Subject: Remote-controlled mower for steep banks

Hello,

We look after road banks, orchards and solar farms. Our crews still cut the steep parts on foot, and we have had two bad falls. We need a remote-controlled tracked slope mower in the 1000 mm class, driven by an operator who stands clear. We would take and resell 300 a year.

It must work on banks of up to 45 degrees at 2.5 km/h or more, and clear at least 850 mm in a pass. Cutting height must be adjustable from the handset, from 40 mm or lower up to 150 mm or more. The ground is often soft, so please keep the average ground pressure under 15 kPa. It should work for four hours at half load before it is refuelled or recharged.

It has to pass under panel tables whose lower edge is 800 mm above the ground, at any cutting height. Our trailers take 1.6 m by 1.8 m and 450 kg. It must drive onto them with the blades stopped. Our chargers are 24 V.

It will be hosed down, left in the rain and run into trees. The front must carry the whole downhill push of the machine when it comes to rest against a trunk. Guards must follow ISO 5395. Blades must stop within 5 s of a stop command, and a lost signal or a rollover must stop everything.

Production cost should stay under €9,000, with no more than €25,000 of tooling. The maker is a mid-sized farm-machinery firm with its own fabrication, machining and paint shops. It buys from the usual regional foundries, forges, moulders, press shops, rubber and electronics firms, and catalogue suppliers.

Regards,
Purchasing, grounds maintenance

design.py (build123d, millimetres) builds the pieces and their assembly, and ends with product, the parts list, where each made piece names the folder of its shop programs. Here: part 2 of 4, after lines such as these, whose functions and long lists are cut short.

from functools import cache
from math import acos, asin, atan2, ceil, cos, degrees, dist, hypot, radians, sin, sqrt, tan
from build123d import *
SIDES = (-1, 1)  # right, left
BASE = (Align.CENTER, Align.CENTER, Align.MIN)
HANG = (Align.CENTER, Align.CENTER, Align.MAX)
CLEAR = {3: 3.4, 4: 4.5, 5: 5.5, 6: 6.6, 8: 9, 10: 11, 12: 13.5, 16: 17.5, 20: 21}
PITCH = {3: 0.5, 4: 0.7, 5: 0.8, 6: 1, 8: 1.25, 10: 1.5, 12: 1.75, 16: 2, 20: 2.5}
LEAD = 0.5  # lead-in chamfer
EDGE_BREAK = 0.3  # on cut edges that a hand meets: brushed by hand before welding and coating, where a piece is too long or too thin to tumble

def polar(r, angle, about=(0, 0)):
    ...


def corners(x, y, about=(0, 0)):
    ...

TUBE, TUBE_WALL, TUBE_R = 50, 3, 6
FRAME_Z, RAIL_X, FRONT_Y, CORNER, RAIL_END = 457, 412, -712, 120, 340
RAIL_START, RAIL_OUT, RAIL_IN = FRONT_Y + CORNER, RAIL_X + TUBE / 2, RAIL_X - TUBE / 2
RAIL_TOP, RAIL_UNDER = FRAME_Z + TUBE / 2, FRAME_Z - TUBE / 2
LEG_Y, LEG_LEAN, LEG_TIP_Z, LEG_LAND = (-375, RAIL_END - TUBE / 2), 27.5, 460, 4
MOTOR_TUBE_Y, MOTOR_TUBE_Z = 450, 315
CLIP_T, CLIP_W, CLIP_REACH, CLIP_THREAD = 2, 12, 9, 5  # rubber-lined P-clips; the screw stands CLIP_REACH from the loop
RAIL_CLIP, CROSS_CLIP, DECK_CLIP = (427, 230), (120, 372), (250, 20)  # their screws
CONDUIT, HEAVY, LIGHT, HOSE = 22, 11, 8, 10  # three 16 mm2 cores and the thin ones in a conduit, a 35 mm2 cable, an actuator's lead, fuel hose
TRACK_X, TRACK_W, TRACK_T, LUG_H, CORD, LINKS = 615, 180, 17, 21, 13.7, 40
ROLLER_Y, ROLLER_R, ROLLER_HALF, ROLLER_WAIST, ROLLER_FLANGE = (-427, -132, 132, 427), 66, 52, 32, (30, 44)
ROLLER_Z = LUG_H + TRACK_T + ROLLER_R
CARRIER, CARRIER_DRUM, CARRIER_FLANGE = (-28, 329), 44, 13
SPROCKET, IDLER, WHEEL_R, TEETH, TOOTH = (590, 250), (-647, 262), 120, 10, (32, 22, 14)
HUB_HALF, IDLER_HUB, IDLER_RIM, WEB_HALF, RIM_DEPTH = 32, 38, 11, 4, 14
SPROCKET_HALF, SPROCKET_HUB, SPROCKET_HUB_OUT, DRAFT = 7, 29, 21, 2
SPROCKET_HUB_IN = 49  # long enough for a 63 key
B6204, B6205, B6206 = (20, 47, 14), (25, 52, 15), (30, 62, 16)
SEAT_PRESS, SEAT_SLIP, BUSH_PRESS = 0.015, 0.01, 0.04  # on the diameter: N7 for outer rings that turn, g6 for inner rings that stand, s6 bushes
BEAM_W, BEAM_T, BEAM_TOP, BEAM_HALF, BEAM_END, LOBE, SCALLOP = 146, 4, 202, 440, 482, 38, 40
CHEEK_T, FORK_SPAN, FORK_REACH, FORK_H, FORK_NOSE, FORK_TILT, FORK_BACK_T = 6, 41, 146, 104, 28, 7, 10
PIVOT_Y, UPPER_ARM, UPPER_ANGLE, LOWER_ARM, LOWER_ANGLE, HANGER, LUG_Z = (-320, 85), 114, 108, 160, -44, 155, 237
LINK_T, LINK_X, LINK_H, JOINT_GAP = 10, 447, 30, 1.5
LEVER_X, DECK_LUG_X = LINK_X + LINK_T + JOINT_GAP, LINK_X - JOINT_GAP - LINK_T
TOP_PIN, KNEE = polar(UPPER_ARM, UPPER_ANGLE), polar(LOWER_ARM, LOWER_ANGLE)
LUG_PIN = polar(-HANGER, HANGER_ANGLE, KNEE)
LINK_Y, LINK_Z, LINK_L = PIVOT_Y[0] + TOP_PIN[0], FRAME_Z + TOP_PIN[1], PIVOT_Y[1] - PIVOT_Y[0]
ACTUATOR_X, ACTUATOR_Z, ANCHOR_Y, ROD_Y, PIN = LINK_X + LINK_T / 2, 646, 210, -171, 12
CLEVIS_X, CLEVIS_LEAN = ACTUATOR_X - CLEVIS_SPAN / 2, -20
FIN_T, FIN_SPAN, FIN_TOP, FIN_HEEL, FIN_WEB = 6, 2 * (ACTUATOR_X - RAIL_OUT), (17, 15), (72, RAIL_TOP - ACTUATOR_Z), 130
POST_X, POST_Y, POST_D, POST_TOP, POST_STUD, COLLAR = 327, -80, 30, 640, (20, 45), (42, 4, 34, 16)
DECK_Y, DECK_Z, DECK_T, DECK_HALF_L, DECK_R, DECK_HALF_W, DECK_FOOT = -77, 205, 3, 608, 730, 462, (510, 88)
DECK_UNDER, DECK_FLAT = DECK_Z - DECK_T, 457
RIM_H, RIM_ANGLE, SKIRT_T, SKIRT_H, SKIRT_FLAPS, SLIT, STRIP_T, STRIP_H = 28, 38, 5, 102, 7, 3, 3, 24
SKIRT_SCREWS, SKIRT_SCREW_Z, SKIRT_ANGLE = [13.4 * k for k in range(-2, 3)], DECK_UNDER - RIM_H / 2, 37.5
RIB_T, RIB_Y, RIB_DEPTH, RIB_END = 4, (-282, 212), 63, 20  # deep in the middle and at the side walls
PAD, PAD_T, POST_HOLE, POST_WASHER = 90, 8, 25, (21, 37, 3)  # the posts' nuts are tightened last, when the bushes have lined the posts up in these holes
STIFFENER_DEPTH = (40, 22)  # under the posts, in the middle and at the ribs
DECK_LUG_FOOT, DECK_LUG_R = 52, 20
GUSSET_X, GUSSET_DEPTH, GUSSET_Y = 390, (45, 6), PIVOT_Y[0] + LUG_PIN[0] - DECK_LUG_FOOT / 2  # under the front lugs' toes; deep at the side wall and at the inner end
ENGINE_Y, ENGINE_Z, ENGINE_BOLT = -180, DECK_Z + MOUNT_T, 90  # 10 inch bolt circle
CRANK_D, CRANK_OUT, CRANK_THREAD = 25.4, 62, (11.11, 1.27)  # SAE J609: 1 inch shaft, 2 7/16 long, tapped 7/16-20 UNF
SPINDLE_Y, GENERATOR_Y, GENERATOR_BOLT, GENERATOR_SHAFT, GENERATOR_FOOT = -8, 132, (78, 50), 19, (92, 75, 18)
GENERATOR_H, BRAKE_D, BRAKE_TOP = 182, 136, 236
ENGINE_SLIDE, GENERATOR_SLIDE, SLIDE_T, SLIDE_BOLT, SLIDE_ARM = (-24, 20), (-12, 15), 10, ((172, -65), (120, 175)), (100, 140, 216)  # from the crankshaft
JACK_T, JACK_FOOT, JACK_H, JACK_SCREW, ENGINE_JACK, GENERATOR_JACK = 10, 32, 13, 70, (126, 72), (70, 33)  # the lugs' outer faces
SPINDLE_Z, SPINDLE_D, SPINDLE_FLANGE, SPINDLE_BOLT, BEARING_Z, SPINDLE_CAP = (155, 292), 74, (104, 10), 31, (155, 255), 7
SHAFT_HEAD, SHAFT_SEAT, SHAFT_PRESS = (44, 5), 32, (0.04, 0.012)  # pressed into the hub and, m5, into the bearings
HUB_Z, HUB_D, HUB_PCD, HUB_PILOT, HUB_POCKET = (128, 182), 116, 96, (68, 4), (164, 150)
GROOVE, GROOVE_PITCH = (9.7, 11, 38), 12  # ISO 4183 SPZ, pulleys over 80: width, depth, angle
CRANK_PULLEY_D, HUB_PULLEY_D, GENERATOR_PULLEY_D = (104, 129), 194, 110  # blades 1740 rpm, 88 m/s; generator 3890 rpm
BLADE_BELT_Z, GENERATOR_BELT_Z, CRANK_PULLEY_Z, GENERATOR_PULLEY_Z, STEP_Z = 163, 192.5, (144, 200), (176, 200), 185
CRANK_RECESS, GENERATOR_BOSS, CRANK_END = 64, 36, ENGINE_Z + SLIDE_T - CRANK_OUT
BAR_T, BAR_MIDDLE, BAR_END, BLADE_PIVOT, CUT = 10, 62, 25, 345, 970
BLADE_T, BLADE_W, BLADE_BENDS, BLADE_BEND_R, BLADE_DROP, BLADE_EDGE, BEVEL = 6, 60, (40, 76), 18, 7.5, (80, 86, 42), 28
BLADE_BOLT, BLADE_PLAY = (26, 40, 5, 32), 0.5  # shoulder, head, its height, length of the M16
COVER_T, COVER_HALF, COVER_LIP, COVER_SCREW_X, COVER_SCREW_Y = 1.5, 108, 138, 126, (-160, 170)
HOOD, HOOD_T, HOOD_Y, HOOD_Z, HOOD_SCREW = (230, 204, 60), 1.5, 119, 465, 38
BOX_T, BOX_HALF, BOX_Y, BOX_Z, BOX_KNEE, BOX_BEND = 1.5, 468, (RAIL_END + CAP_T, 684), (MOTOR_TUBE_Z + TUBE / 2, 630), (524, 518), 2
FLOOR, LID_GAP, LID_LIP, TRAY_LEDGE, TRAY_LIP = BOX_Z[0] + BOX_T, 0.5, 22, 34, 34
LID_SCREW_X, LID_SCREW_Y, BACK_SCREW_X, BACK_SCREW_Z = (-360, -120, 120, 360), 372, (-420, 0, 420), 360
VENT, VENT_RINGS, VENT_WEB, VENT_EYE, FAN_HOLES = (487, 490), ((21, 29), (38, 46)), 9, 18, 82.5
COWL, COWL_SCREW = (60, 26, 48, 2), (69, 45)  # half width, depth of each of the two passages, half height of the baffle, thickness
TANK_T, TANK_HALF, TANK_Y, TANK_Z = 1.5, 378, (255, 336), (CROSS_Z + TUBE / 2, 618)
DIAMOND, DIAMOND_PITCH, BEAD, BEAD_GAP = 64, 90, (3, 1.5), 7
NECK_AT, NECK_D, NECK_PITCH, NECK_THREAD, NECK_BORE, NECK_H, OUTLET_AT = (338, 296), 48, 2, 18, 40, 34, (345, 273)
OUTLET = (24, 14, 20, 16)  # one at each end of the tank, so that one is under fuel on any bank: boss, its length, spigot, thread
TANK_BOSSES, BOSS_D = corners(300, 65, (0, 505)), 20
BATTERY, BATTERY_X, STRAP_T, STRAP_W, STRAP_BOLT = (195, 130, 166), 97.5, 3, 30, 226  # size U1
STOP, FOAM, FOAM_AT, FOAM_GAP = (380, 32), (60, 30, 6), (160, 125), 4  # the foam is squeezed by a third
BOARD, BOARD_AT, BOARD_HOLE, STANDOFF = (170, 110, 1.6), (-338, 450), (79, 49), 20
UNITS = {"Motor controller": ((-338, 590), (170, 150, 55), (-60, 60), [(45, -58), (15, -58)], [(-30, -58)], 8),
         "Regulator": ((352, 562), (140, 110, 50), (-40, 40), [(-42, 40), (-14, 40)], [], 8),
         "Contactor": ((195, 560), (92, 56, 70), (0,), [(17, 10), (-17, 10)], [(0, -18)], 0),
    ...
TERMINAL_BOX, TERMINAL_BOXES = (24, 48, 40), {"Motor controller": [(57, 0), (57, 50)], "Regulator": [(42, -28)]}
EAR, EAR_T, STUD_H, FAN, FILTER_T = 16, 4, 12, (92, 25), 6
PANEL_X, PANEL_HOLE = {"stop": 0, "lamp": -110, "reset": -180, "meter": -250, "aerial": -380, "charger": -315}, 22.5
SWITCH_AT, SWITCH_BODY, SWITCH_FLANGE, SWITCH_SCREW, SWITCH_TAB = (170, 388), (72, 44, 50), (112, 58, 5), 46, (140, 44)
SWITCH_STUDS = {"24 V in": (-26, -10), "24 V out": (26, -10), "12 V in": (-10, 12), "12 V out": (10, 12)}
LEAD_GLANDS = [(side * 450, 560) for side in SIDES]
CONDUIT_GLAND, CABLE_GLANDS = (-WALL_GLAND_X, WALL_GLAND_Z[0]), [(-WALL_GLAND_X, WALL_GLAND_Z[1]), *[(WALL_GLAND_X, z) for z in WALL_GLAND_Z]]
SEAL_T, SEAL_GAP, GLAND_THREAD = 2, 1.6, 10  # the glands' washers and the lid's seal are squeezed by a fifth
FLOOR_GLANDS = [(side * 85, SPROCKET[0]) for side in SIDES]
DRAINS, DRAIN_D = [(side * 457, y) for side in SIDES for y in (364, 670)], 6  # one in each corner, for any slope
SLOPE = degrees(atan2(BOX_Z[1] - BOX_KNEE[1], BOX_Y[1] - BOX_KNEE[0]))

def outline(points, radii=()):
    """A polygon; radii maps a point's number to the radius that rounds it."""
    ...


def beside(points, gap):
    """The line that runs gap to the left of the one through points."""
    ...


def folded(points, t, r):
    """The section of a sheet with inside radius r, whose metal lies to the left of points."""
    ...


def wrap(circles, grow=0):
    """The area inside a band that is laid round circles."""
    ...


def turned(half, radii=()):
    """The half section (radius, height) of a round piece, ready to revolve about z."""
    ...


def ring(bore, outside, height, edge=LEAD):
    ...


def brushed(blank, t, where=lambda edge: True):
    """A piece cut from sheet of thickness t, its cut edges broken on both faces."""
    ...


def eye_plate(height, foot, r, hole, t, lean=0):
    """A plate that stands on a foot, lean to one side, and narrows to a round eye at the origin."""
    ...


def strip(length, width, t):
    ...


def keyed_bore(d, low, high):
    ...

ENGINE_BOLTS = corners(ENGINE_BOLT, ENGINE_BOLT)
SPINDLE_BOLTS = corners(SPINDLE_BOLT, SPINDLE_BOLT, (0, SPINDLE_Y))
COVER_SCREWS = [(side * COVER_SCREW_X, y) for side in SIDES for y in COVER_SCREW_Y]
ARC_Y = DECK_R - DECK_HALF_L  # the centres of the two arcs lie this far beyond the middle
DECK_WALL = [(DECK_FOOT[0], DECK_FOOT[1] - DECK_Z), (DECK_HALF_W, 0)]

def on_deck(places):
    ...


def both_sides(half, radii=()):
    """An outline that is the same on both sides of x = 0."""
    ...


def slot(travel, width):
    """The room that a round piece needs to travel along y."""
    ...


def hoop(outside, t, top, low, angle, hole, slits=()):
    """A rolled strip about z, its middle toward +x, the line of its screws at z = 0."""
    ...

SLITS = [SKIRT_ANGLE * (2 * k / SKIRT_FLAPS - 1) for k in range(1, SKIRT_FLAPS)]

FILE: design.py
def make_deck_rim():
    return brushed(hoop(DECK_R, DECK_T, RIM_H / 2, -RIM_H / 2, RIM_ANGLE, CLEAR[6]), DECK_T)


def make_skirt():
    return hoop(DECK_R - DECK_T, SKIRT_T, STRIP_H / 2, STRIP_H / 2 - SKIRT_H, SKIRT_ANGLE, CLEAR[6], SLITS)


def make_skirt_strip():
    return brushed(hoop(DECK_R - DECK_T - SKIRT_T, STRIP_T, STRIP_H / 2, -STRIP_H / 2, SKIRT_ANGLE, CLEAR[6]), STRIP_T)


def on_side_wall(deep):
    """The point on the inside of the deck's side wall, this far below the underside of its top."""
    foot, knee, _ = beside([*DECK_WALL, (0, 0)], DECK_T)
    return knee[0] + deep * (foot[0] - knee[0]) / (knee[1] - foot[1]), -deep


def deck_rib_blank():
    with BuildPart() as rib:
        extrude(both_sides([on_side_wall(0), on_side_wall(RIB_END), (185, -40), (COVER_HALF + 4, -RIB_DEPTH)], {0: DECK_T, 2: 120, 3: 10}), RIB_T)
    return rib.part


def make_deck_rib():
    return brushed(deck_rib_blank(), RIB_T)


def make_deck_lug():
    return eye_plate(LUG_Z - DECK_Z, DECK_LUG_FOOT, DECK_LUG_R, 10, LINK_T)


def make_lug_gusset():
    """Leads a front hanger's pull from the deck's top into the side wall."""
    deep, end = GUSSET_DEPTH
    with BuildPart() as gusset:
        extrude(outline([(GUSSET_X, -end), on_side_wall(deep), on_side_wall(0), (GUSSET_X, 0)], {2: DECK_T}), RIB_T)
    return gusset.part


def make_jack_lug():
    return eye_plate(JACK_H, JACK_FOOT, 10, 8, JACK_T)


def make_post_pad():
    with BuildPart() as pad:
        with BuildSketch():
            Rectangle(PAD, PAD)
            Circle(POST_HOLE / 2, mode=Mode.SUBTRACT)
        extrude(amount=PAD_T)
    return pad.part


def post_stiffener_blank():
    """Runs from rib to rib beside a post's pad; drawn about the post."""
    (deep, end), front, back = STIFFENER_DEPTH, RIB_Y[0] + RIB_T / 2 - POST_Y, RIB_Y[1] - RIB_T / 2 - POST_Y
    with BuildPart() as stiffener:
        extrude(outline([(front, 0), (front, -end), (-PAD, -deep), (PAD, -deep), (back, -end), (back, 0)]), RIB_T)
    return stiffener.part


def make_post_stiffener():
    return brushed(post_stiffener_blank(), RIB_T)


def belt_cover_blank():
    low, top = DECK_UNDER - RIB_DEPTH - DECK_Z, -DECK_T - COVER_T
    hat = [(-COVER_LIP, top), (-COVER_HALF, top), (-COVER_HALF, low), (COVER_HALF, low), (COVER_HALF, top), (COVER_LIP, top)]
    with BuildPart() as cover:
        extrude(Pos(0, sum(RIB_Y) / 2 - DECK_Y) * (Plane.XZ * folded(hat, COVER_T, BOX_BEND)), (RIB_Y[1] - RIB_Y[0] - RIB_T) / 2 - 5, both=True)
        with BuildSketch():
            with on_deck([(0, SPINDLE_Y)]):
                Circle(HUB_D / 2 + 3)
            with on_deck(COVER_SCREWS):
                Circle(CLEAR[6] / 2)
        extrude(amount=low, mode=Mode.SUBTRACT)
    return cover.part


def make_belt_cover():
    return brushed(belt_cover_blank(), COVER_T)


# Blade drive: its round pieces are drawn at their true heights, less that of the deck's underside

def grooves(d, heights):
    """The rim of a V-pulley, from below upward."""
    w, depth, angle = GROOVE
    floor = w / 2 - depth * tan(radians(angle / 2))
    return [p for z in heights for p in ((d / 2, z - w / 2), (d / 2 - depth, z - floor), (d / 2 - depth, z + floor), (d / 2, z + w / 2))]


BLADE_GROOVES = [BLADE_BELT_Z + k * GROOVE_PITCH for k in (-1, 0, 1)]


def lowered(half):
    return turned([(r, z - DECK_UNDER) for r, z in half])


def pulley_rim(d, low, high, heights):
    return [(d / 2 - LEAD, low), (d / 2, low + LEAD), *grooves(d, heights), (d / 2, high - LEAD), (d / 2 - LEAD, high)]


CRANK_SEAT = CRANK_END - 2  # where the end washer bears


def make_crank_pulley():
    (low, high), (small, large), recess = CRANK_PULLEY_Z, CRANK_PULLEY_D, CRANK_RECESS / 2
    with BuildPart() as pulley:
        revolve(lowered([(0, CRANK_SEAT), (recess, CRANK_SEAT), (recess, low + LEAD), (recess + LEAD, low), *pulley_rim(small, low, STEP_Z, BLADE_GROOVES)[:-2], (small / 2, STEP_Z),
                         *pulley_rim(large, STEP_Z, high, [GENERATOR_BELT_Z]), (0, high)]), Axis.Z)
        add(keyed_bore(CRANK_D, CRANK_SEAT - DECK_UNDER, high - DECK_UNDER), mode=Mode.SUBTRACT)
    return pulley.part


def make_generator_pulley():
    (low, high), boss = GENERATOR_PULLEY_Z, GENERATOR_BOSS / 2
    with BuildPart() as pulley:
        revolve(lowered([(0, low), (boss - LEAD, low), (boss, low + LEAD), (boss, STEP_Z), *pulley_rim(GENERATOR_PULLEY_D, STEP_Z, high, [GENERATOR_BELT_Z]), (0, high)]), Axis.Z)
        add(keyed_bore(GENERATOR_SHAFT, low - DECK_UNDER, high - DECK_UNDER), mode=Mode.SUBTRACT)
    return pulley.part


HUB_BOLTS = [polar(HUB_PCD / 2, 45 + 90 * k) for k in range(4)]
HUB_NOSE = HUB_Z[0] - HUB_PILOT[1]


def make_blade_hub():
    """A bell: the belt runs round the lower bearing."""
    (low, high), r, bore, pilot, pocket, floor = HUB_Z, HUB_D / 2, SHAFT_SEAT / 2, HUB_PILOT[0] / 2, HUB_POCKET[0] / 2, HUB_POCKET[1]
    with BuildPart() as hub:
        revolve(lowered([(bore + LEAD, HUB_NOSE), (pilot - LEAD, HUB_NOSE), (pilot, HUB_NOSE + LEAD), (pilot, low), (r - LEAD, low), (r, low + LEAD), (r, CRANK_PULLEY_Z[0]),
                         *pulley_rim(HUB_PULLEY_D, CRANK_PULLEY_Z[0], high, BLADE_GROOVES), (pocket + LEAD, high), (pocket, high - LEAD), (pocket, floor), (bore, floor), (bore, HUB_NOSE + LEAD)]), Axis.Z)
        with Locations([(x, y, low - DECK_UNDER) for x, y in HUB_BOLTS]):
            Cylinder(5, floor - low, align=BASE, mode=Mode.SUBTRACT)
    return hub.part


def tapped_hole(d, depth):
    core = (d - PITCH[d]) / 2
    with BuildPart() as hole:
        revolve(turned([(0, 0), (d / 2, 0), (d / 2, depth), (core, depth), (core, depth + 5), (0, depth + 5 + 0.6 * core)]), Axis.Z)
    return hole.part


SHAFT_TOP = BEARING_Z[1] + B6206[2] - 1


def spindle_shaft_blank():
    head, under, seat, r, step = SHAFT_HEAD[0] / 2, HUB_NOSE - SHAFT_HEAD[1], (SHAFT_SEAT + SHAFT_PRESS[0]) / 2, (B6206[0] + SHAFT_PRESS[1]) / 2, HUB_POCKET[1] - 1
    with BuildPart() as shaft:
        revolve(lowered([(0, under), (head - LEAD, under), (head, under + LEAD), (head, HUB_NOSE), (seat, HUB_NOSE), (seat, step - 2), (r, step), (r, SHAFT_TOP - 1), (r - 1, SHAFT_TOP), (0, SHAFT_TOP)]), Axis.Z)
    return shaft.part


def make_spindle_shaft():
    """Its end bolt clamps hub, collar, inner rings and spacer against the head."""
    with BuildPart() as shaft:
        add(spindle_shaft_blank())
        with Locations(under(0, 0, SHAFT_TOP - DECK_UNDER)):
            add(tapped_hole(10, 24), mode=Mode.SUBTRACT)
    return shaft.part


def make_spindle_housing():
    """Piloted in the engine plate, its flange on top. With the bearings 100 apart, the bar bends before they are overloaded."""
    (low, high), r, flange, top = SPINDLE_Z, SPINDLE_D / 2, SPINDLE_FLANGE[0] / 2, ENGINE_Z + SPINDLE_FLANGE[1]
    seat, shoulder = (B6206[1] - SEAT_PRESS) / 2, BEARING_Z[0] + B6206[2]
    with BuildPart() as housing:
        revolve(lowered([(seat + LEAD, low), (r - 1, low), (r, low + 1), (r, ENGINE_Z), (flange, ENGINE_Z), (flange, top), (r, top), (r, high - 1), (r - 1, high), (seat + LEAD, high),
                         (seat, high - LEAD), (seat, BEARING_Z[1]), (seat - 3, BEARING_Z[1]), (seat - 3, shoulder), (seat, shoulder), (seat, low + LEAD)]), Axis.Z)
        with Locations([(x, y - SPINDLE_Y, top - DECK_UNDER) for x, y in SPINDLE_BOLTS]):
            Cylinder(CLEAR[8] / 2, SPINDLE_FLANGE[1], align=HANG, mode=Mode.SUBTRACT)
    return housing.part


def make_spindle_cap():
    r = B6206[1] / 2 + 0.1
    with BuildPart() as cap:
        revolve(turned([(0, 0), (r, 0), (r, -SPINDLE_CAP), (r - 3, -SPINDLE_CAP), (r - 3, -2), (0, -2)]), Axis.Z)
    return cap.part


def make_spindle_spacer():
    return ring(B6206[0] + 0.2, B6206[0] + 8, BEARING_Z[1] - BEARING_Z[0] - B6206[2])


def make_spindle_collar():
    return ring(B6206[0] + 0.2, B6206[0] + 8, BEARING_Z[0] - HUB_POCKET[1])


def blade_bar_blank():
    with BuildPart() as bar:
        with BuildSketch():
            for k in SIDES:
                add(wrap([(0, 0, BAR_MIDDLE), (k * BLADE_PIVOT, 0, BAR_END)]))
            Circle(HUB_PILOT[0] / 2 + 0.15, mode=Mode.SUBTRACT)
            with Locations(HUB_BOLTS):
                Circle(CLEAR[10] / 2, mode=Mode.SUBTRACT)
            with Locations([(k * BLADE_PIVOT, 0) for k in SIDES]):
                Circle(16.5 / 2, mode=Mode.SUBTRACT)
        extrude(amount=BAR_T)
    return bar.part


def make_blade_bar():
    with BuildPart() as bar:
        add(brushed(blade_bar_blank(), BAR_T))
        chamfer([edge for edge in bar.edges() if edge.is_closed and edge.radius > HUB_PILOT[0] / 2], EDGE_BREAK)  # the pilot's bore
    return bar.part


BLADE_L = CUT / 2 - BLADE_PIVOT


def blade_blank():
    """About its pivot, the cutting plane at z = 0. It is cranked down, so that the bolt's head runs above the stubble."""
    (neck, corner, edge), half = BLADE_EDGE, BLADE_W / 2
    with BuildPart() as blade:
        extrude(Plane.XZ * folded([(-BLADE_W, BLADE_DROP), (BLADE_BENDS[0], BLADE_DROP), (BLADE_BENDS[1], 0), (BLADE_L + 5, 0)], BLADE_T, BLADE_BEND_R), BLADE_W, both=True)
        with BuildSketch():
            add(outline([(0, -half), (neck, -half), (corner, -edge), (BLADE_L + 5, -edge), (BLADE_L + 5, half), (0, half)]))
            Circle(half)
            Circle(BLADE_L, mode=Mode.INTERSECT)
            Circle((BLADE_BOLT[0] + BLADE_PLAY) / 2, mode=Mode.SUBTRACT)
        extrude(amount=BLADE_W, both=True, mode=Mode.INTERSECT)
    return blade.part


def make_blade():
    """The ground edge leads, toward -y. The blade swings back from a stump, right round under the bar if need be."""
    edge, run = -BLADE_EDGE[2], BLADE_T / tan(radians(BEVEL))
    with BuildPart() as blade:
        add(blade_blank())
        extrude(Plane.YZ * outline([(edge, 0), (edge + run, BLADE_T), (edge, BLADE_T)]), BLADE_L, both=True, mode=Mode.SUBTRACT)
    return blade.part


def make_blade_bolt():
    """The shoulder's end is at z = 0."""
    shoulder, head, high, length = BLADE_BOLT
    grip = BLADE_T + BLADE_PLAY
    with BuildPart() as bolt:
        revolve(turned([*shank(16, length), (shoulder / 2, 0), (shoulder / 2, grip), (head / 2, grip), (head / 2, grip + 2), (head / 2 - 6, grip + high), (0, grip + high)]), Axis.Z)
        extrude(hexagon(10, grip + high - 8), 8, mode=Mode.SUBTRACT)
    return bolt.part


def v_belt(driver_d, driven_d, distance, ribs):
    """About the crankshaft, the driven pulley toward +y. Several ribs are tied by a band."""
    w, _, angle = GROOVE
    circles = [(0, 0, driver_d / 2), (0, distance, driven_d / 2)]
    with BuildPart() as belt:
        for z in ribs:
            half = w / 2 - 8 * tan(radians(angle / 2))
            section = Plane(origin=(0, -driver_d / 2, z), x_dir=(0, -1, 0), z_dir=(-1, 0, 0)) * outline([(-8, -half), (0, -w / 2), (1, -w / 2), (1, w / 2), (0, w / 2), (-8, half)])
            sweep(section, Pos(0, 0, z) * wrap(circles).face().outer_wire())
        if len(ribs) > 1:
            with BuildSketch():
                add(wrap(circles, 2))
                add(wrap(circles, 0.5), mode=Mode.SUBTRACT)
            extrude(amount=ribs[-1] + w / 2, both=True)
    return belt.part


GENERATOR_SOCKET, BRAKE_OUTLET = (-99, 0, 130), (-80, 0, 205)


def make_generator():
    x, y, t = GENERATOR_FOOT
    with BuildPart() as case:
        with BuildSketch():
            RectangleRounded(2 * x, 2 * y, 10)
            with Locations(corners(*GENERATOR_BOLT)):
                add(slot([-v for v in GENERATOR_SLIDE], CLEAR[8]), mode=Mode.SUBTRACT)
        extrude(amount=t)
        revolve(turned([(0, t), (62, t), (76, 40), (76, 60), (72, 62), (72, GENERATOR_H), (0, GENERATOR_H)]), Axis.Z)
        with Locations((0, 0, 64)), PolarLocations(75, 20):
            Box(9, 4, 114, align=BASE)
        with Locations(GENERATOR_SOCKET):
            Box(30, 46, 46, align=(Align.MIN, Align.CENTER, Align.CENTER))  # three-pole socket
        Cylinder(13.1, 40, align=BASE, mode=Mode.SUBTRACT)
    return case.part


def make_blade_brake():
    """On the generator's tail. Its springs close it when the ignition is cut, and it stops engine and blades through the belts in about 3 s"""
    r = BRAKE_D / 2
    with BuildPart() as brake:
        revolve(turned([(0, GENERATOR_H), (r + 6, GENERATOR_H), (r + 6, GENERATOR_H + 8), (r, GENERATOR_H + 8), (r, BRAKE_TOP - 4), (r - 4, BRAKE_TOP), (0, BRAKE_TOP)]), Axis.Z)
        with Locations(BRAKE_OUTLET):
            Cylinder(6, 16, align=BASE, rotation=(0, 90, 0))
        with Locations([(x, y, BRAKE_TOP) for x, y in corners(HOOD_SCREW, HOOD_SCREW)]):
            Cylinder(8, HOOD_Z - HOOD_T - ENGINE_Z - BRAKE_TOP, align=BASE)
            Cylinder(3, 20, align=BASE, mode=Mode.SUBTRACT)
    return brake.part


def skirted(length, drop, t, start=0, end=0):
    """A flange that turns down from the edge x = 0 of a sheet's top face, from y = 0 to length; start and end are the angles of its mitres."""
    bend = BOX_BEND + t
    with BuildPart() as flange:
        extrude(Plane.XZ * folded([(bend, -drop), (bend, 0), (-1, 0)], t, BOX_BEND), length, dir=(0, 1, 0))
        run = [(drop - bend) * tan(radians(a)) for a in (start, end)]
        extrude(Plane.YZ * outline([(0, 0), (0, -bend), (run[0], -drop), (length - run[1], -drop), (length, -bend), (length, 0)]), 2 * bend, both=True, mode=Mode.INTERSECT)
    return flange.part


def generator_hood_blank():
    bend = BOX_BEND + HOOD_T
    x, y = HOOD[0] / 2 - bend, HOOD[1] / 2 - bend
    with BuildPart() as hood:
        Box(2 * x, 2 * y, HOOD_T, align=HANG)
        for turn, (out, half) in zip((0, 90, 180, 270), ((x, y), (y, x)) * 2):
            with Locations(Rot(0, 0, turn) * Pos(out, 1.5 - half)):
                add(skirted(2 * half - 3, HOOD[2], HOOD_T))
        with Locations(corners(HOOD_SCREW, HOOD_SCREW, (0, GENERATOR_Y - HOOD_Y))):
            Cylinder(CLEAR[6] / 2, HOOD_T, align=HANG, mode=Mode.SUBTRACT)
    return hood.part


def make_generator_hood():
    return brushed(generator_hood_blank(), HOOD_T)


# The engine, about its crankshaft at the underside of its slide

FAN_Z, FAN_R, SHROUD_Z, HEAD_X, HEAD_Y = 326, 118, 188, 36, -312
DIPSTICK, CHOKE, STARTER, CARBURETTOR = (-182, 58), (-148, -129, 226), (150, 95), (150, -215, 135)
SHROUD_SCREW, SHROUD_HOLE, ENGINE_SOCKET = (9, 213), (-35, 214), (-128, 20, 120)
FUEL_PUMP = (146, 0, 130)  # the carburettor stands above the tank's floor


def make_engine_block():
    with BuildPart() as block:
        revolve(turned([(0, SLIDE_T), (96, SLIDE_T), (122, 45), (128, 50), (128, 64), (122, 68), (122, SHROUD_Z), (0, SHROUD_Z)]), Axis.Z)
        split(bisect_by=Plane.XZ.offset(-112))  # the crankcase's flat back
        with Locations([(x, y, SLIDE_T) for x, y in ENGINE_BOLTS]):
            Cylinder(17, 50 - SLIDE_T, align=BASE)
            Cylinder(5, 28, align=BASE, mode=Mode.SUBTRACT)
        with Locations((HEAD_X - 14, -200, 108)):
            Box(104, 200, 104)
        with Locations([(HEAD_X - 14, -135 - 14 * k, 110) for k in range(10)]):
            Box(146, 4, 140)
        with Locations((HEAD_X - 8, HEAD_Y + 20, 103)):
            Box(126, 40, 130)
        with Locations([(HEAD_X - 8 + 14 * k, HEAD_Y, 152) for k in range(-4, 5)]):
            Box(4, 16, 32)
        with Locations((-56, -275, 105)):
            Box(44, 50, 64)  # exhaust flange
        with Locations(CARBURETTOR):
            Box(60, 60, 70)
            with Locations((-40, 0, 0)):
                Box(60, 34, 34)
            with Locations((0, 0, -35)):
                Cylinder(24, 34, align=HANG)
        with Locations((*STARTER, 60)):
            Cylinder(36, SHROUD_Z - 60, align=BASE)
            with Locations((-30, -20, 90)):
                Box(60, 50, 40)
            with Locations((0, 44, 60)):
                Box(46, 30, 46)  # solenoid with its studs
        with Locations(FUEL_PUMP):
            Cylinder(24, 30, align=HANG, rotation=(0, 90, 0))
        with Locations(ENGINE_SOCKET):
            Box(24, 34, 26)  # socket for ignition, both solenoids, oil switch and the brake's lead
        Cylinder(17.6, 60, align=BASE, mode=Mode.SUBTRACT)
    return block.part


# y, half width, top, radius of the shoulder
SHROUD_ROWS = [(0, 160, 322, 42), (-60, 156, 322, 42), (-120, 143, 320, 38), (-170, 130, 308, 32), (-220, 119, 289, 26), (-265, 111, 264, 20), (-300, 106, 238, 16)]
STEP_ROWS = [(-60, 108, 324, 3), (-120, 102, 322.5, 3), (-170, 95, 310.5, 3), (-220, 90, 291.5, 3), (-262, 87, 268.5, 3)]
PANEL_ROWS = [(-124, 72, 325, 5), (-170, 68, 314, 5), (-220, 64, 295, 5), (-268, 60, 268, 5)]


def arch(y, half, top, r):
    return Plane.XZ.offset(-y) * outline([(-half, SHROUD_Z), (half, SHROUD_Z), (half, top), (-half, top)], {2: r, 3: r})


@cache
def make_engine_shroud():
    _, half, top, r = SHROUD_ROWS[0]
    with BuildPart() as shroud:
        loft([arch(*row) for row in SHROUD_ROWS])
        revolve(turned([(0, SHROUD_Z), (half, SHROUD_Z), (half, top), (0, top)], {2: r}), Axis.Z, 180)
        loft([arch(*row) for row in STEP_ROWS])
        loft([arch(*row) for row in PANEL_ROWS])
        with BuildSketch(Plane.XZ.offset(-SHROUD_ROWS[-1][0])):
            with Locations(SHROUD_HOLE):
                SlotOverall(14, 9, rotation=90)
        extrude(amount=-8, mode=Mode.SUBTRACT)
        with Locations((0, 0, top - 6)):
            Cylinder(FAN_R + 4, FAN_Z - top + 6, align=BASE)
        with BuildSketch(Plane.XY.offset(FAN_Z)):  # fan screen
            for out in (98, 78, 58):
                Circle(out)
                Circle(out - 15, mode=Mode.SUBTRACT)
            with PolarLocations(60, 12):
                Rectangle(90, 6, mode=Mode.SUBTRACT)
        extrude(amount=-9, mode=Mode.SUBTRACT)
        with Locations((0, 0, FAN_Z)):
            Cylinder(26, 4, align=BASE)
    return shroud.part


def make_shroud_screw():
    with BuildPart() as screw:
        with BuildSketch(Plane.XZ.offset(-SHROUD_ROWS[-1][0])):
            with Locations(SHROUD_SCREW):
                Circle(8)
        extrude(amount=1.5)
        with BuildSketch(Plane.XZ.offset(-SHROUD_ROWS[-1][0])):
            with Locations(SHROUD_SCREW):
                RegularPolygon(5, 6, major_radius=False)
        extrude(amount=6)
    return screw.part


def make_fan_ring():
    with BuildPart() as rim:
        revolve(turned([(101, FAN_Z), (FAN_R, FAN_Z), (FAN_R - 3, FAN_Z + 7), (103, FAN_Z + 7)]), Axis.Z)
    return rim.part


def make_air_box():
    plan = Pos(0, 0, CARBURETTOR[2] + 35) * outline([(114, -282), (186, -282), (228, -200), (228, -90), (156, -90), (124, -215)], {0: 10, 1: 24, 2: 40, 3: 24, 4: 10})
    seam = Pos(0, 0, 94) * (plan - offset(plan, -1.5))  # under the lid
    with BuildPart() as box:
        extrude(plan, 112)
        fillet(box.edges().group_by(Axis.Z)[-1], 8)
        extrude(seam, 2, dir=(0, 0, 1), mode=Mode.SUBTRACT)
        with Locations((176, -205, CARBURETTOR[2] + 147), (190, -125, CARBURETTOR[2] + 147)):
            Cylinder(15, 7, align=BASE)
            Box(44, 12, 14, align=BASE)
    return box.part


def make_valve_cover():
    with BuildPart() as cover:
        with BuildSketch(Plane.XZ.offset(-HEAD_Y)):
            with Locations((HEAD_X, 100)):
                RectangleRounded(104, 64, 14)
        extrude(amount=24, taper=12)
        with BuildSketch(Plane.XZ.offset(-HEAD_Y)):
            with Locations((HEAD_X - 14, 56)):
                RectangleRounded(52, 36, 12)
            with Locations(corners(48, 28, (HEAD_X, 100))):
                Circle(8)
        extrude(amount=9)
    return cover.part


def make_muffler():
    with BuildPart() as muffler:
        with Locations((-143, -245, 95)):
            Box(130, 96, 120)
        fillet(muffler.edges(), 14)
        with Locations((-150, -293, 80)):
            Cylinder(15, 16, rotation=(90, 0, 0))
            Cylinder(12, 40, rotation=(90, 0, 0), mode=Mode.SUBTRACT)
        with Locations([(x, -293, 110) for x in (-185, -110)]):
            Box(12, 6, 60)
    return muffler.part


def make_muffler_guard():
    left, front, back, right = -228, -316, -190, -48
    with BuildPart() as guard:
        for z in (26, 66, 106, 146):
            with BuildLine(Plane.XY.offset(z), mode=Mode.PRIVATE) as wire:
                FilletPolyline((left, back), (left, front), (right, front), radius=14)
            with BuildSketch(Plane((left, back, z), z_dir=(0, 1, 0))):
                Circle(2)
            sweep(path=wire.wire())
        with Locations([(x, front - 3, 22) for x in range(left + 24, right, 30)] + [(left - 3, y, 22) for y in range(front + 26, back, 32)]):
            Cylinder(2, 140, align=BASE)
        with Locations([(left + 10, y, 106) for y in (-262, -222)]):
            Box(20, 10, 3)
    return guard.part


def make_oil_filler():
    with BuildPart() as filler:
        with Locations((*DIPSTICK, 40)):
            Cylinder(12, 232, align=BASE)
        with Locations(Rot(0, 0, degrees(atan2(DIPSTICK[1], DIPSTICK[0]))) * Pos(128, 0, 57)):
            Box(hypot(*DIPSTICK) - 128, 20, 14, align=(Align.MIN, Align.CENTER, Align.CENTER))
    return filler.part


def make_dipstick():
    with BuildPart() as cap:
        with Locations((*DIPSTICK, 272)):
            Cylinder(23, 28, align=BASE)
        fillet(cap.edges().group_by(Axis.Z)[-1], 6)
        with Locations((*DIPSTICK, 272)), PolarLocations(23, 8):
            Cylinder(4, 20, align=BASE)
    return cap.part


def make_choke_solenoid():
    """Closes the choke from the handset, so that nobody stands at the engine as it starts; a spring opens it again."""
    with BuildPart() as solenoid:
        with Locations(CHOKE):
            Cylinder(12, 32, rotation=(0, 90, 0))
            Cylinder(7, 42, rotation=(0, 90, 0))
        add(make_engine_shroud(), mode=Mode.SUBTRACT)
    return solenoid.part


# Rear box and tank: drawn in place across the machine, about the box's lower front edge

def boxed(points):
    return [(y - BOX_Y[0], z - BOX_Z[0]) for y, z in points]


BOX_AT = Pos(0, BOX_Y[0], BOX_Z[0])
STRAP_BOLTS = [(side * STRAP_BOLT, MOTOR_TUBE_Y) for side in SIDES]
BOARD_HOLES = corners(*BOARD_HOLE)
UNIT_SCREWS = [(x + side * (size[0] - EAR) / 2, y + row) for (x, y), size, rows, *_ in UNITS.values() for side in SIDES for row in rows]
STANDOFFS = [(BOARD_AT[0] + x, BOARD_AT[1] + y) for x, y in BOARD_HOLES]
CLINCH_HOLE, STANDOFF_HOLE, LEDGE_Z = 6.4, 4.2, BOX_Z[1] - SEAL_GAP
SWITCH_SCREWS = [(SWITCH_AT[0] + side * SWITCH_SCREW, SWITCH_AT[1]) for side in SIDES]


def box_tray_blank():
    """The bolt holes are a size over, for the welded frame and tank."""
    (front, back), low, high, half = BOX_Y, BOX_Z[0], LEDGE_Z, BOX_HALF - BOX_T
    floor = [(STRAP_BOLTS, CLEAR[12]), (UNIT_SCREWS, CLINCH_HOLE), (STANDOFFS, STANDOFF_HOLE), (FLOOR_GLANDS, 32.5), (DRAINS, DRAIN_D)]
    wall = [([(side * RAIL_X, FRAME_Z) for side in SIDES], CLEAR[12]), (TANK_BOSSES, CLEAR[10]), (LEAD_GLANDS, 16.5), (CABLE_GLANDS, 20.5), ([CONDUIT_GLAND], 32.5)]
    with BuildPart() as tray:
        extrude(Plane.YZ * folded(boxed([(front + TRAY_LEDGE, high), (front, high), (front, low), (back, low), (back, low + TRAY_LIP)]), BOX_T, BOX_BEND), half, both=True)
        with Locations((SWITCH_AT[0], back - front - BOX_T / 2, SWITCH_AT[1] - low)):
            with Locations((0, 0, SWITCH_TAB[1])):
                Box(SWITCH_TAB[0], BOX_T, SWITCH_AT[1] + SWITCH_TAB[1] - low - TRAY_LIP, align=HANG)
            Box(SWITCH_BODY[0] + 1, 4 * BOX_T, SWITCH_BODY[1] + 1, mode=Mode.SUBTRACT)
        for places, d in floor:
            with Locations([(x, y - front, 0) for x, y in places]):
                Cylinder(d / 2, 4 * BOX_T, mode=Mode.SUBTRACT)
        for places, d in wall:
            with Locations([(x, 0, z - low) for x, z in places]):
                Cylinder(d / 2, 4 * BOX_T, rotation=(90, 0, 0), mode=Mode.SUBTRACT)
        with Locations([(x, LID_SCREW_Y - front, high - low) for x in LID_SCREW_X]):
            Cylinder(CLINCH_HOLE / 2, 4 * BOX_T, mode=Mode.SUBTRACT)
        with Locations([(x, back - front, z - low) for x, z in [(x, BACK_SCREW_Z) for x in BACK_SCREW_X] + SWITCH_SCREWS]):
            Cylinder(CLINCH_HOLE / 2, 4 * BOX_T, rotation=(90, 0, 0), mode=Mode.SUBTRACT)
    return tray.part


def make_box_tray():
    return brushed(box_tray_blank(), BOX_T)

def make_lid_seal():
    """Lies on the tray's ledge, under the lid's top screws."""
    start = BOX_BEND + BOX_T + 1
    with BuildPart() as seal:
        with BuildSketch():
            with Locations((0, (start + TRAY_LEDGE) / 2)):
                Rectangle(2 * (BOX_HALF - BOX_T) - 1, TRAY_LEDGE - start)
            with Locations([(x, LID_SCREW_Y - BOX_Y[0]) for x in LID_SCREW_X]):
                Circle(CLEAR[5] / 2, mode=Mode.SUBTRACT)
        extrude(amount=SEAL_T)
    return seal.part


BOX_BACK = [(BOX_Y[1], BOX_Z[0]), (BOX_Y[1], BOX_KNEE[1]), (BOX_KNEE[0], BOX_Z[1]), (BOX_Y[0], BOX_Z[1])]
FAN_SCREWS = corners(FAN_HOLES / 2, FAN_HOLES / 2, VENT)
COWL_SCREWS = corners(*COWL_SCREW, VENT)


def box_side_blank():
    with BuildPart() as side:
        with BuildSketch():
            add(outline(boxed([(BOX_Y[0], BOX_Z[0]), *BOX_BACK]), {k: BOX_BEND + BOX_T for k in range(5)}))
        extrude(amount=BOX_T)
        with BuildSketch():
            with Locations(boxed([VENT])):
                for inner, outer in VENT_RINGS[::-1]:
                    Circle(outer)
                    Circle(inner, mode=Mode.SUBTRACT)
                Rectangle(100, VENT_WEB, mode=Mode.SUBTRACT)
                Rectangle(VENT_WEB, 100, mode=Mode.SUBTRACT)
                Circle(VENT_EYE / 2)
            with Locations(boxed(FAN_SCREWS + COWL_SCREWS)):
                Circle(CLEAR[4] / 2)
        extrude(amount=BOX_T, mode=Mode.SUBTRACT)
    return side.part


def make_box_side():
    return brushed(box_side_blank(), BOX_T)


LID = beside(boxed([(BOX_Y[1], BOX_Z[0] + 5), *BOX_BACK[1:]]), -BOX_T)[:-1] + boxed([(BOX_Y[0] - LID_GAP - BOX_T, BOX_Z[1] + BOX_T), (BOX_Y[0] - LID_GAP - BOX_T, BOX_Z[1] + BOX_T - LID_LIP)])
PANEL = Plane((0, (LID[1][0] + LID[2][0]) / 2, (LID[1][1] + LID[2][1]) / 2), x_dir=(1, 0, 0), z_dir=(0, *polar(1, 90 - SLOPE)))


def box_lid_blank():
    bend = BOX_BEND + BOX_T
    half, turns = BOX_HALF, [0, 90 - SLOPE, SLOPE, 90]
    with BuildPart() as lid:
        extrude(Plane.YZ * folded(LID, BOX_T, BOX_BEND), half, both=True)
        for k, (a, b) in enumerate(zip(LID, LID[1:4])):
            way = Vector(0, b[0] - a[0], b[1] - a[1]).normalized()
            cut = [bend * tan(radians(turn / 2)) + 1.5 * bool(turn) for turn in turns[k:k + 2]]
            mitres = [turn / 2 * (turn < 90) for turn in turns[k:k + 2]]
            for side in SIDES:
                start = Vector(side * half, *a) + way * cut[0] if side < 0 else Vector(side * half, *b) - way * cut[1]
                with Locations(Location(Plane(start, x_dir=(side, 0, 0), z_dir=(0, way.Z, -way.Y)))):
                    add(skirted(dist(a, b) - sum(cut), LID_LIP, BOX_T, *mitres[::-side]))
        with Locations([(x, LID_SCREW_Y - BOX_Y[0], LID[3][1]) for x in LID_SCREW_X]):
            Cylinder(CLEAR[6] / 2, 4 * BOX_T, mode=Mode.SUBTRACT)
        with Locations([(x, LID[0][0], BACK_SCREW_Z - BOX_Z[0]) for x in BACK_SCREW_X]):
            Cylinder(CLEAR[6] / 2, 4 * BOX_T, rotation=(90, 0, 0), mode=Mode.SUBTRACT)
        with Locations((SWITCH_AT[0], LID[0][0], SWITCH_AT[1] + SWITCH_FLANGE[1] / 2 + 3 - BOX_Z[0])):  # open below, so that the lid lifts off past the main switch
            Box(SWITCH_FLANGE[0] + 6, 4 * BOX_T, 2 * SWITCH_FLANGE[1], align=HANG, mode=Mode.SUBTRACT)
        with Locations([PANEL.location * Pos(x, 0) for x in PANEL_X.values()]):
            Cylinder(PANEL_HOLE / 2, 4 * BOX_T, mode=Mode.SUBTRACT)
    return lid.part


def make_box_lid():
    return brushed(box_lid_blank(), BOX_T, lambda edge: edge.length > LID_LIP / 2)  # all but the corners' reliefs


STRAP_SEAT, STRAP_SPAN = BATTERY[2] + FOAM_GAP, BATTERY_X + BATTERY[0] / 2 + FOAM_GAP
STOP_Y = (MOTOR_TUBE_Y - BATTERY[1] / 2, MOTOR_TUBE_Y + BATTERY[1] / 2 + FOAM_GAP)


def battery_strap_blank():
    x, foot = STRAP_SPAN, STRAP_BOLT + 14
    with BuildPart() as strap:
        extrude(Plane.XZ * folded([(-foot, 0), (-x, 0), (-x, STRAP_SEAT), (x, STRAP_SEAT), (x, 0), (foot, 0)], STRAP_T, STRAP_T), STRAP_W / 2, both=True)
        with Locations([(side * STRAP_BOLT, 0) for side in SIDES]):
            Cylinder(CLEAR[10] / 2, 3 * STRAP_T, mode=Mode.SUBTRACT)
    return strap.part


def make_battery_strap():
    return brushed(battery_strap_blank(), STRAP_T)


def make_battery_stop():
    return strip(*STOP, STRAP_T)


TANK_H, TANK_D = TANK_Z[1] - TANK_Z[0], TANK_Y[1] - TANK_Y[0]
TANK_AT = Pos(0, TANK_Y[0], sum(TANK_Z) / 2)
OUTLETS = [(side * OUTLET_AT[0], OUTLET_AT[1]) for side in SIDES]


def beads():
    """Three linked diamonds in straight beads that stop short of each other: middle, length and angle of each."""
    side, cross, found = DIAMOND * sqrt(2), (DIAMOND - DIAMOND_PITCH / 2) * sqrt(2), []
    for k in (-1, 0, 1):
        for i in SIDES:
            for j in SIDES:
                angle, tip = degrees(atan2(j, -i)), (k * DIAMOND_PITCH + i * DIAMOND, 0)
                stops = [0, side] if i == k else [0, cross, side]
                found += [(polar((a + b) / 2, angle, tip), b - a - 2 * BEAD_GAP, angle % 180) for a, b in zip(stops, stops[1:])]
    return found


@cache
def bead(length):
    w, h = BEAD
    with BuildPart() as part:
        extrude(outline(corners(length / 2 + h, w / 2 + h)[:2] + corners(length / 2 + h, w / 2 + h)[:1:-1]), h, dir=(0, 0, 1), taper=45)
    return part.part


def make_tank_front():
    with BuildPart() as front:
        extrude(Plane.YZ * folded([(TANK_D, TANK_H / 2), (0, TANK_H / 2), (0, -TANK_H / 2), (TANK_D, -TANK_H / 2)], TANK_T, BOX_BEND), TANK_HALF, both=True)
        for depth, mode in ((0, Mode.ADD), (TANK_T, Mode.SUBTRACT)):
            add([Plane.XZ.location * Pos(*at, -depth) * Rot(0, 0, angle) * bead(round(length, 1)) for at, length, angle in beads()], mode=mode)
        for (x, y), d, way in ((NECK_AT, NECK_BORE + 4.4, 1), *[(at, OUTLET[2] + 0.4, -1) for at in OUTLETS]):
            with Locations((x, y - TANK_Y[0], way * TANK_H / 2)):
                Cylinder(d / 2, 4 * TANK_T, mode=Mode.SUBTRACT)
    return brushed(front.part, TANK_T)


def make_tank_back():
    half = TANK_H / 2 - TANK_T
    with BuildPart() as back:
        extrude(folded([(TANK_HALF, TANK_T), (TANK_HALF, TANK_D), (-TANK_HALF, TANK_D), (-TANK_HALF, TANK_T)], TANK_T, BOX_BEND), half, both=True)
        extrude(Plane.YZ * outline([(TANK_T, -half), (TANK_D, -half), (TANK_D, half), (TANK_T, half)], {0: BOX_BEND, 3: BOX_BEND}), TANK_HALF, both=True, mode=Mode.INTERSECT)
    return back.part


def make_filler_neck():
    a, r = NECK_BORE / 2, NECK_D / 2
    with BuildPart() as neck:  # M48 x 2 for the cap
        revolve(turned([(a, -4), (a + 2, -4), (a + 2, 0), (r, 0), (r, NECK_H - 1.5), (r - 1.5, NECK_H), (a, NECK_H)]), Axis.Z)
    return neck.part


def make_outlet_boss():
    d, length, spigot, thread = OUTLET
    with BuildPart() as boss:
        revolve(turned([(thread / 2, -TANK_T), (spigot / 2, -TANK_T), (spigot / 2, 0), (d / 2, 0), (d / 2, length - LEAD), (d / 2 - LEAD, length), (thread / 2, length)]), Axis.Z)
    return boss.part


def make_tank_boss():
    return ring(8, BOSS_D, BOX_Y[0] - TANK_Y[1])


def make_fuel_cap():
    with BuildPart() as cap:
        revolve(turned([(NECK_D / 2, -14), (30, -14), (32, -2), (28, 5), (12, 9), (6, 9), (6, 20), (11, 22), (11, 38), (0, 38), (0, 0), (NECK_D / 2, 0)]), Axis.Z)
        with Locations((0, 0, -8)), PolarLocations(31, 10):
            Cylinder(3, 11)
    return cap.part


BARB = (30, 18)  # its end from the fitting's axis, and below the boss


def pick_up(length, barbs):
    """A fitting with hose barbs; the float valve in its stem shuts when it stands dry, so that the pump draws from the wet end only"""
    with BuildPart() as fitting:
        revolve(turned([(0, -26), (6.5, -26), (6.5, -OUTLET[1]), (OUTLET[3] / 2, -OUTLET[1]), (OUTLET[3] / 2, 0), (10, 0), (10, length), (0, length)]), Axis.Z)
        extrude(hexagon(22), 7)
        with Locations([Rot(0, 0, angle) * Pos(0, 0, BARB[1]) for angle in barbs]):
            Cylinder(4, BARB[0], align=BASE, rotation=(0, 90, 0))
    return fitting.part


def make_fuel_elbow():
    return pick_up(25, [0])


def make_fuel_tap():
    """It shuts off both pick-ups."""
    with BuildPart() as tap:
        add(pick_up(45, [90, 180]))
        with Locations((13, 0, BARB[1] + 4)):
            Box(8, 8, 22)
    return tap.part


def p_clip(d):
    """About its screw; the loop lies toward -x."""
    reach = d / 2 + CLIP_REACH
    with BuildPart() as clip:
        with BuildSketch(Plane.XZ):
            with Locations((-reach, 0)):
                Rectangle(reach + CLIP_W / 2, CLIP_T, align=Align.MIN)
                with Locations((0, d / 2 + CLIP_T)):
                    Circle(d / 2 + CLIP_T)
                    Circle(d / 2, mode=Mode.SUBTRACT)
        extrude(amount=CLIP_W / 2, both=True)
        Cylinder(CLEAR[CLIP_THREAD] / 2, CLIP_T, align=BASE, mode=Mode.SUBTRACT)
    return clip.part


def make_control_board():
    with BuildPart() as board:
        with BuildSketch():
            Rectangle(*BOARD[:2])
            with Locations(BOARD_HOLES):
                Circle(1.6, mode=Mode.SUBTRACT)
        extrude(amount=BOARD[2])
    return board.part


# Bought electrics

TERMINAL = (72, -40)


def make_battery():
    with BuildPart() as battery:
        Box(*BATTERY, align=BASE)
        fillet(battery.edges().filter_by(Axis.Z), 6)
        with Locations([(k * TERMINAL[0], TERMINAL[1], BATTERY[2]) for k in SIDES]):
            Cylinder(9, 10, align=BASE)
    return battery.part


def cased(name):
    """A closed electrical unit on two ears, with studs and keyed sockets on top."""
    _, size, rows, studs, sockets, fins = UNITS[name]
    with BuildPart() as unit:
        Box(size[0] - 2 * EAR, *size[1:], align=BASE)
        fillet(unit.edges().filter_by(Axis.Z), 4)
        Box(*size[:2], EAR_T, align=BASE)
        with Locations([(side * (size[0] - EAR) / 2, row) for side in SIDES for row in rows]):
            Cylinder(CLEAR[5] / 2, EAR_T, align=BASE, mode=Mode.SUBTRACT)
        with Locations((0, 0, size[2])):
            if studs:
                with Locations(studs):
                    Cylinder(7, STUD_H, align=BASE)
            if sockets:
                with Locations(sockets):
                    Box(22, 14, STUD_H, align=BASE)
                    with Locations((0, 8, 0)):
                        Box(5, 3, STUD_H, align=BASE)
            for at in TERMINAL_BOXES.get(name, ()):
                with Locations(at):
                    Box(*TERMINAL_BOX, align=BASE)
            if fins:
                with GridLocations(12, 0, fins, 1):
                    Box(3, size[1] * 0.4, 16, align=BASE)
    return unit.part


def panel_device(head, depth):
    """For a 22.5 hole, its collar on z = 0; head is its half section above the panel."""
    with BuildPart() as device:
        revolve(turned([(0, -depth), (10, -depth), (10, -14), (11, -14), (11, 0), *head]), Axis.Z)
    return device.part


def make_main_switch():
    """Its flange stands on z = 0; y is up."""
    t = SWITCH_FLANGE[2]
    with BuildPart() as switch:
        with BuildSketch():
            RectangleRounded(*SWITCH_FLANGE[:2], 8)
            with Locations([(side * SWITCH_SCREW, 0) for side in SIDES]):
                Circle(CLEAR[5] / 2, mode=Mode.SUBTRACT)
        extrude(amount=t)
        Box(*SWITCH_BODY, align=HANG)
        with Locations([(x, y, -SWITCH_BODY[2]) for x, y in SWITCH_STUDS.values()]):
            Cylinder(5, STUD_H, align=HANG)
        with Locations((0, 0, t)):
            Cone(24, 18, 8, align=BASE)
            Box(52, 12, 24, align=BASE)
    return switch.part


def fan_frame(t, opening):
    with BuildPart() as frame:
        with BuildSketch():
            RectangleRounded(FAN[0], FAN[0], 6)
            if opening:
                Circle(opening / 2, mode=Mode.SUBTRACT)
            with Locations(corners(FAN_HOLES / 2, FAN_HOLES / 2)):
                Circle(CLEAR[4] / 2, mode=Mode.SUBTRACT)
        extrude(amount=t)
    return frame.part


def make_fan():
    with BuildPart() as fan:
        add(fan_frame(FAN[1], 88))
        with Locations((0, 0, 4)):
            Cylinder(17, 21, align=BASE)
        with Locations((0, 0, 14)), PolarLocations(29, 7):
            Box(27, 20, 1.5, rotation=(35, 0, 0))
        with Locations((0, 0, 23.5)), PolarLocations(31, 4, 45):
            Box(32, 4, 3)
    return fan.part


def make_vent_cowl():
    """Its back is at z = 0; y is up. Air rises behind its front, passes over the baffle and comes down to the vent."""
    half, gap, reach, t = COWL
    front, low, top = 2 * gap + t, -reach - 6, reach + gap
    with BuildPart() as cowl:
        for section in ([(low, front), (top, front), (top, 0)], [(reach, gap + t), (-reach, gap + t), (-reach, 0)]):
            extrude(Plane.YZ * folded(section, t, BOX_BEND), half, both=True)
        for x, wide, deep in ((half + t / 2, t, front + t), (half + 8, 16, t)):  # side walls and flanges
            with Locations([(side * x, low) for side in SIDES]):
                Box(wide, top + t - low, deep, align=(Align.CENTER, Align.MIN, Align.MIN))
        with Locations(corners(*COWL_SCREW)):
            Cylinder(CLEAR[4] / 2, 4 * t, mode=Mode.SUBTRACT)
        with Locations([(side * (half - 8), -reach, gap / 2) for side in SIDES]):  # drains
            Cylinder(3, 4 * t, rotation=(90, 0, 0), mode=Mode.SUBTRACT)
    return cowl.part


def gland(d, across, bore):
    with BuildPart() as part:
        extrude(hexagon(across), 3.5)
        revolve(turned([(0, -GLAND_THREAD), (d / 2, -GLAND_THREAD), (d / 2, 5.5), (across / 2 + 1, 5.5), (across / 2 + 1, 20), (across / 2 - 2, 25), (0, 25)]), Axis.Z)
        Cylinder(bore / 2, 60, mode=Mode.SUBTRACT)
    return part.part


# Fasteners and bearings

ACROSS = {4: 7, 6: 10, 8: 13, 10: 16, 12: 18, 16: 24, 20: 30}
HEX_KEY = {3: 2.5, 4: 3, 5: 4, 6: 5, 8: 6, 10: 8, 12: 10}


def hexagon(across, z=0):
    with BuildSketch(Plane.XY.offset(z)) as sketch:
        RegularPolygon(across / 2, 6, major_radius=False)
    return sketch.sketch


def shank(d, length):
    return [(0, -length), (d / 2 - 0.5, -length), (d / 2, 0.5 - length), (d / 2, 0)]


@cache
def cap_screw(d, length):
    r = {3: 5.5, 4: 7, 5: 8.5, 6: 10, 8: 13, 10: 16, 12: 18}[d] / 2
    with BuildPart() as screw:
        revolve(turned([*shank(d, length), (r, 0), (r, 0.9 * d), (r - 0.1 * d, d), (0, d)]), Axis.Z)
        extrude(hexagon(HEX_KEY[d], 0.45 * d), d, mode=Mode.SUBTRACT)
    return screw.part


@cache
def button_screw(d, length):
    r, high = {4: 7.6, 5: 9.5, 6: 10.5}[d] / 2, 0.55 * d
    with BuildPart() as screw:
        revolve(turned([*shank(d, length), (r, 0), (r, 0.15 * high), (0.82 * r, 0.62 * high), (0.45 * r, high), (0, high)]), Axis.Z)
        extrude(hexagon(HEX_KEY[d - 1], 0.4 * high), d, mode=Mode.SUBTRACT)
    return screw.part


@cache
def hex_bolt(d, length):
    with BuildPart() as bolt:
        revolve(turned([*shank(d, length), (0, 0)]), Axis.Z)
        extrude(hexagon(ACROSS[d]), {6: 4, 8: 5.3, 10: 6.4, 12: 7.5, 16: 10}[d])
    return bolt.part


def make_crank_bolt():
    with BuildPart() as bolt:
        revolve(turned([*shank(CRANK_THREAD[0], 25.4), (0, 0)]), Axis.Z)
        extrude(hexagon(15.9), 7.1)
    return bolt.part


def countersunk_screw(d, length):
    r = 1.12 * d
    with BuildPart() as screw:
        revolve(turned([*shank(d, length)[:-1], (d / 2, d / 2 - r), (r, 0), (0, 0)]), Axis.Z)
        extrude(hexagon(HEX_KEY[d - 2]), -0.44 * d, mode=Mode.SUBTRACT)
    return screw.part


@cache
def shoulder_screw(length):
    """ISO 7379, 12 mm shoulder and M10; the shoulder's end is at z = 0."""
    with BuildPart() as screw:
        revolve(turned([*shank(10, 16), (5.97, 0), (5.97, length), (9, length), (9, length + 8), (8, length + 9), (0, length + 9)]), Axis.Z)
        extrude(hexagon(6, length + 4), 6, mode=Mode.SUBTRACT)
    return screw.part


@cache
def nut(d, high, insert=0, across=None):
    with BuildPart() as part:
        extrude(hexagon(across or ACROSS[d]), high)
        if insert:
            with Locations((0, 0, high)):
                Cone(0.47 * ACROSS[d], 0.41 * ACROSS[d], insert, align=BASE)
        Cylinder(d / 2, 3 * (high + insert), mode=Mode.SUBTRACT)
    return part.part


def lock_nut(d):
    return nut(d, *{4: (3.2, 1.8), 6: (5.2, 1.8), 8: (6.8, 2.4), 10: (8.4, 3), 12: (10.8, 3.6), 16: (14.8, 4.8), 20: (18, 6)}[d])


def make_clinch_nut():
    with BuildPart() as part:
        revolve(turned([(2.5, -0.9), (CLINCH_HOLE / 2, -0.9), (CLINCH_HOLE / 2, 0), (4.35, 0), (4.35, 2), (2.5, 2)]), Axis.Z)
    return part.part


def races(bore, outside, width):
    return ring(bore, bore + 8.6, width, 0.3), ring(bore + 8.7, outside, width, 0.3)


# Places

def stand(at, up=(0, 0, 1), ahead=None):
    return Location(Plane(at, x_dir=ahead or ((0, 1, 0) if up[0] else (1, 0, 0)), z_dir=up))


def upright(side, x, t, y=0, z=0, turn=0):
    """For a plate drawn in side view, whose inboard face is x from the middle."""
    return stand((x if side > 0 else -x - t, y, z), (1, 0, 0)) * Rot(0, 0, turn)


def across(side, x, y, z, way=1):
    """For a round piece whose z points outboard, or inboard with way = -1."""
    return stand((side * x, y, z), (side * way, 0, 0))


def on_axle(wheels, offset, way=1):
    """Both ends of each wheel's axle, offset from the track's middle."""
    return [stand((side * TRACK_X + end * offset, y, z), (end * way, 0, 0)) for side, y, z in wheels for end in SIDES]


def under(x, y, z):
    return stand((x, y, z), (0, 0, -1))


UP, DOWN, AFT, FORE = (0, 0, 1), (0, 0, -1), (0, 1, 0), (0, -1, 0)
ROLLERS = [(side, y, ROLLER_Z) for side in SIDES for y in ROLLER_Y]
CARRIERS = [(side, *CARRIER) for side in SIDES]
IDLERS = [(side, *IDLER) for side in SIDES]
LEVERS = [(side, y) for side in SIDES for y in PIVOT_Y]
DECK_AT, ENGINE_AT, GENERATOR_AT = Pos(0, DECK_Y, DECK_Z), Pos(0, ENGINE_Y, ENGINE_Z), Pos(0, GENERATOR_Y, ENGINE_Z)
ARCS = [Pos(0, DECK_Y - k * ARC_Y, SKIRT_SCREW_Z) * Rot(0, 0, 90 * k) for k in SIDES]
ROTOR_AT = Pos(0, SPINDLE_Y, 0) * Rot(0, 0, 90)
ACTUATORS = [stand((side * ACTUATOR_X, ANCHOR_Y, ACTUATOR_Z), (-side, 0, 0), FORE) for side in SIDES]
OUTPUTS = [across(side, TRACK_X - SPROCKET_HUB_IN, *SPROCKET) for side in SIDES]
PANEL_AT = {name: BOX_AT * PANEL.location * Pos(x, 0) for name, x in PANEL_X.items()}
# By name: thread, across flats, bore, places
GLANDS = {"Gland": (32, 36, CONDUIT, [stand((CONDUIT_GLAND[0], BOX_Y[0], CONDUIT_GLAND[1]), FORE), *[under(x, y, BOX_Z[0]) for x, y in FLOOR_GLANDS]]),
          "Cable gland": (20, 24, HEAVY, [stand((x, BOX_Y[0], z), FORE) for x, z in CABLE_GLANDS]),
          "Lead gland": (16, 19, LIGHT, [stand((x, BOX_Y[0], z), FORE) for x, z in LEAD_GLANDS])}
SWITCH_PLACE = stand((SWITCH_AT[0], BOX_Y[1], SWITCH_AT[1]), AFT, (-1, 0, 0))
RAIL_CLIPS = [stand((side * RAIL_CLIP[0], RAIL_CLIP[1], RAIL_TOP), UP, (side, 0, 0)) for side in SIDES]
HOSE_CLIPS = [*[stand((side * CROSS_CLIP[0], LEG_Y[1] - TUBE / 2, CROSS_CLIP[1]), FORE, UP) for side in SIDES], Pos(*DECK_CLIP, DECK_Z)]
# Each jack: the outer face of its lug, and the tip of its screw; the head is toward +z
JACKS = [*[[stand((side * ENGINE_JACK[0], y, DECK_Z + JACK_H), AFT, (-1, 0, 0)) for y in (ENGINE_JACK[1], ENGINE_Y + SLIDE_ARM[2])] for side in SIDES],
         [stand((GENERATOR_JACK[0], y, ENGINE_Z + JACK_H), FORE) for y in (GENERATOR_JACK[1], GENERATOR_Y - GENERATOR_FOOT[1])]]
BLADES = [ROTOR_AT * Rot(0, 0, turn) * Pos(BLADE_PIVOT, 0, 0) for turn in (180, 0)]
CRANK_L, GENERATOR_L = CRANK_PULLEY_Z[1] - CRANK_END, GENERATOR_PULLEY_Z[1] - GENERATOR_PULLEY_Z[0] - 2
BEHIND_SHEET = Pos(0, 0, -BOX_T) * Rot(180, 0, 0)
# Each small pivot: where its shoulder screw seats, the screw's head being toward +z
PIVOTS = ([across(side, LINK_X + LINK_T, y + TOP_PIN[0], LINK_Z) for side, y in LEVERS]
          + [across(side, LEVER_X, y + KNEE[0], FRAME_Z + KNEE[1], -1) for side, y in LEVERS]
          + [across(side, DECK_LUG_X + LINK_T, y + LUG_PIN[0], LUG_Z) for side, y in LEVERS])
ANCHORS = [across(side, RAIL_OUT, ANCHOR_Y, ACTUATOR_Z) for side in SIDES]
CLEVISES = [across(side, CLEVIS_X, ROD_Y, ACTUATOR_Z) for side in SIDES]
END_WASHERS = [*[place * Pos(0, 0, SPROCKET_HUB_IN + SPROCKET_HUB_OUT) for place in OUTPUTS], under(0, ENGINE_Y, CRANK_SEAT), Pos(0, SPINDLE_Y, BEARING_Z[1] + B6206[2])]

if __name__ == "__main__":
    def copies(piece, places):
        return [place * piece for place in places]

    def on_floor(name):
        return Pos(*UNITS[name][0], FLOOR) * cased(name)

    def glands(name):
        d, flats, bore, places = GLANDS[name]
        return copies(gland(d, flats, bore), [place * Pos(0, 0, SEAL_GAP) for place in places])

    def gland_seals(name):
        d, flats, _, places = GLANDS[name]
        return copies(ring(d, flats, SEAL_T, 0), places)

    def gland_nuts(name):
        d, flats, _, places = GLANDS[name]
        return copies(nut(d, 5, across=flats + 2), [place * BEHIND_SHEET for place in places])

    inner_6204, outer_6204 = races(*B6204)
    inner_6205, outer_6205 = races(*B6205)
    inner_6206, outer_6206 = races(*B6206)
    seats_6204 = on_axle(ROLLERS, ROLLER_HALF, -1) + on_axle(CARRIERS, HUB_HALF, -1)
    axle_ends = on_axle(ROLLERS, BEAM_W / 2) + on_axle(CARRIERS + IDLERS, FORK_SPAN + CHEEK_T)
    lean, fin_lean = radians(LEG_LEAN), degrees(atan2(FIN_HEEL[0] - FIN_TOP[0], FIN_TOP[1] - FIN_HEEL[1]))
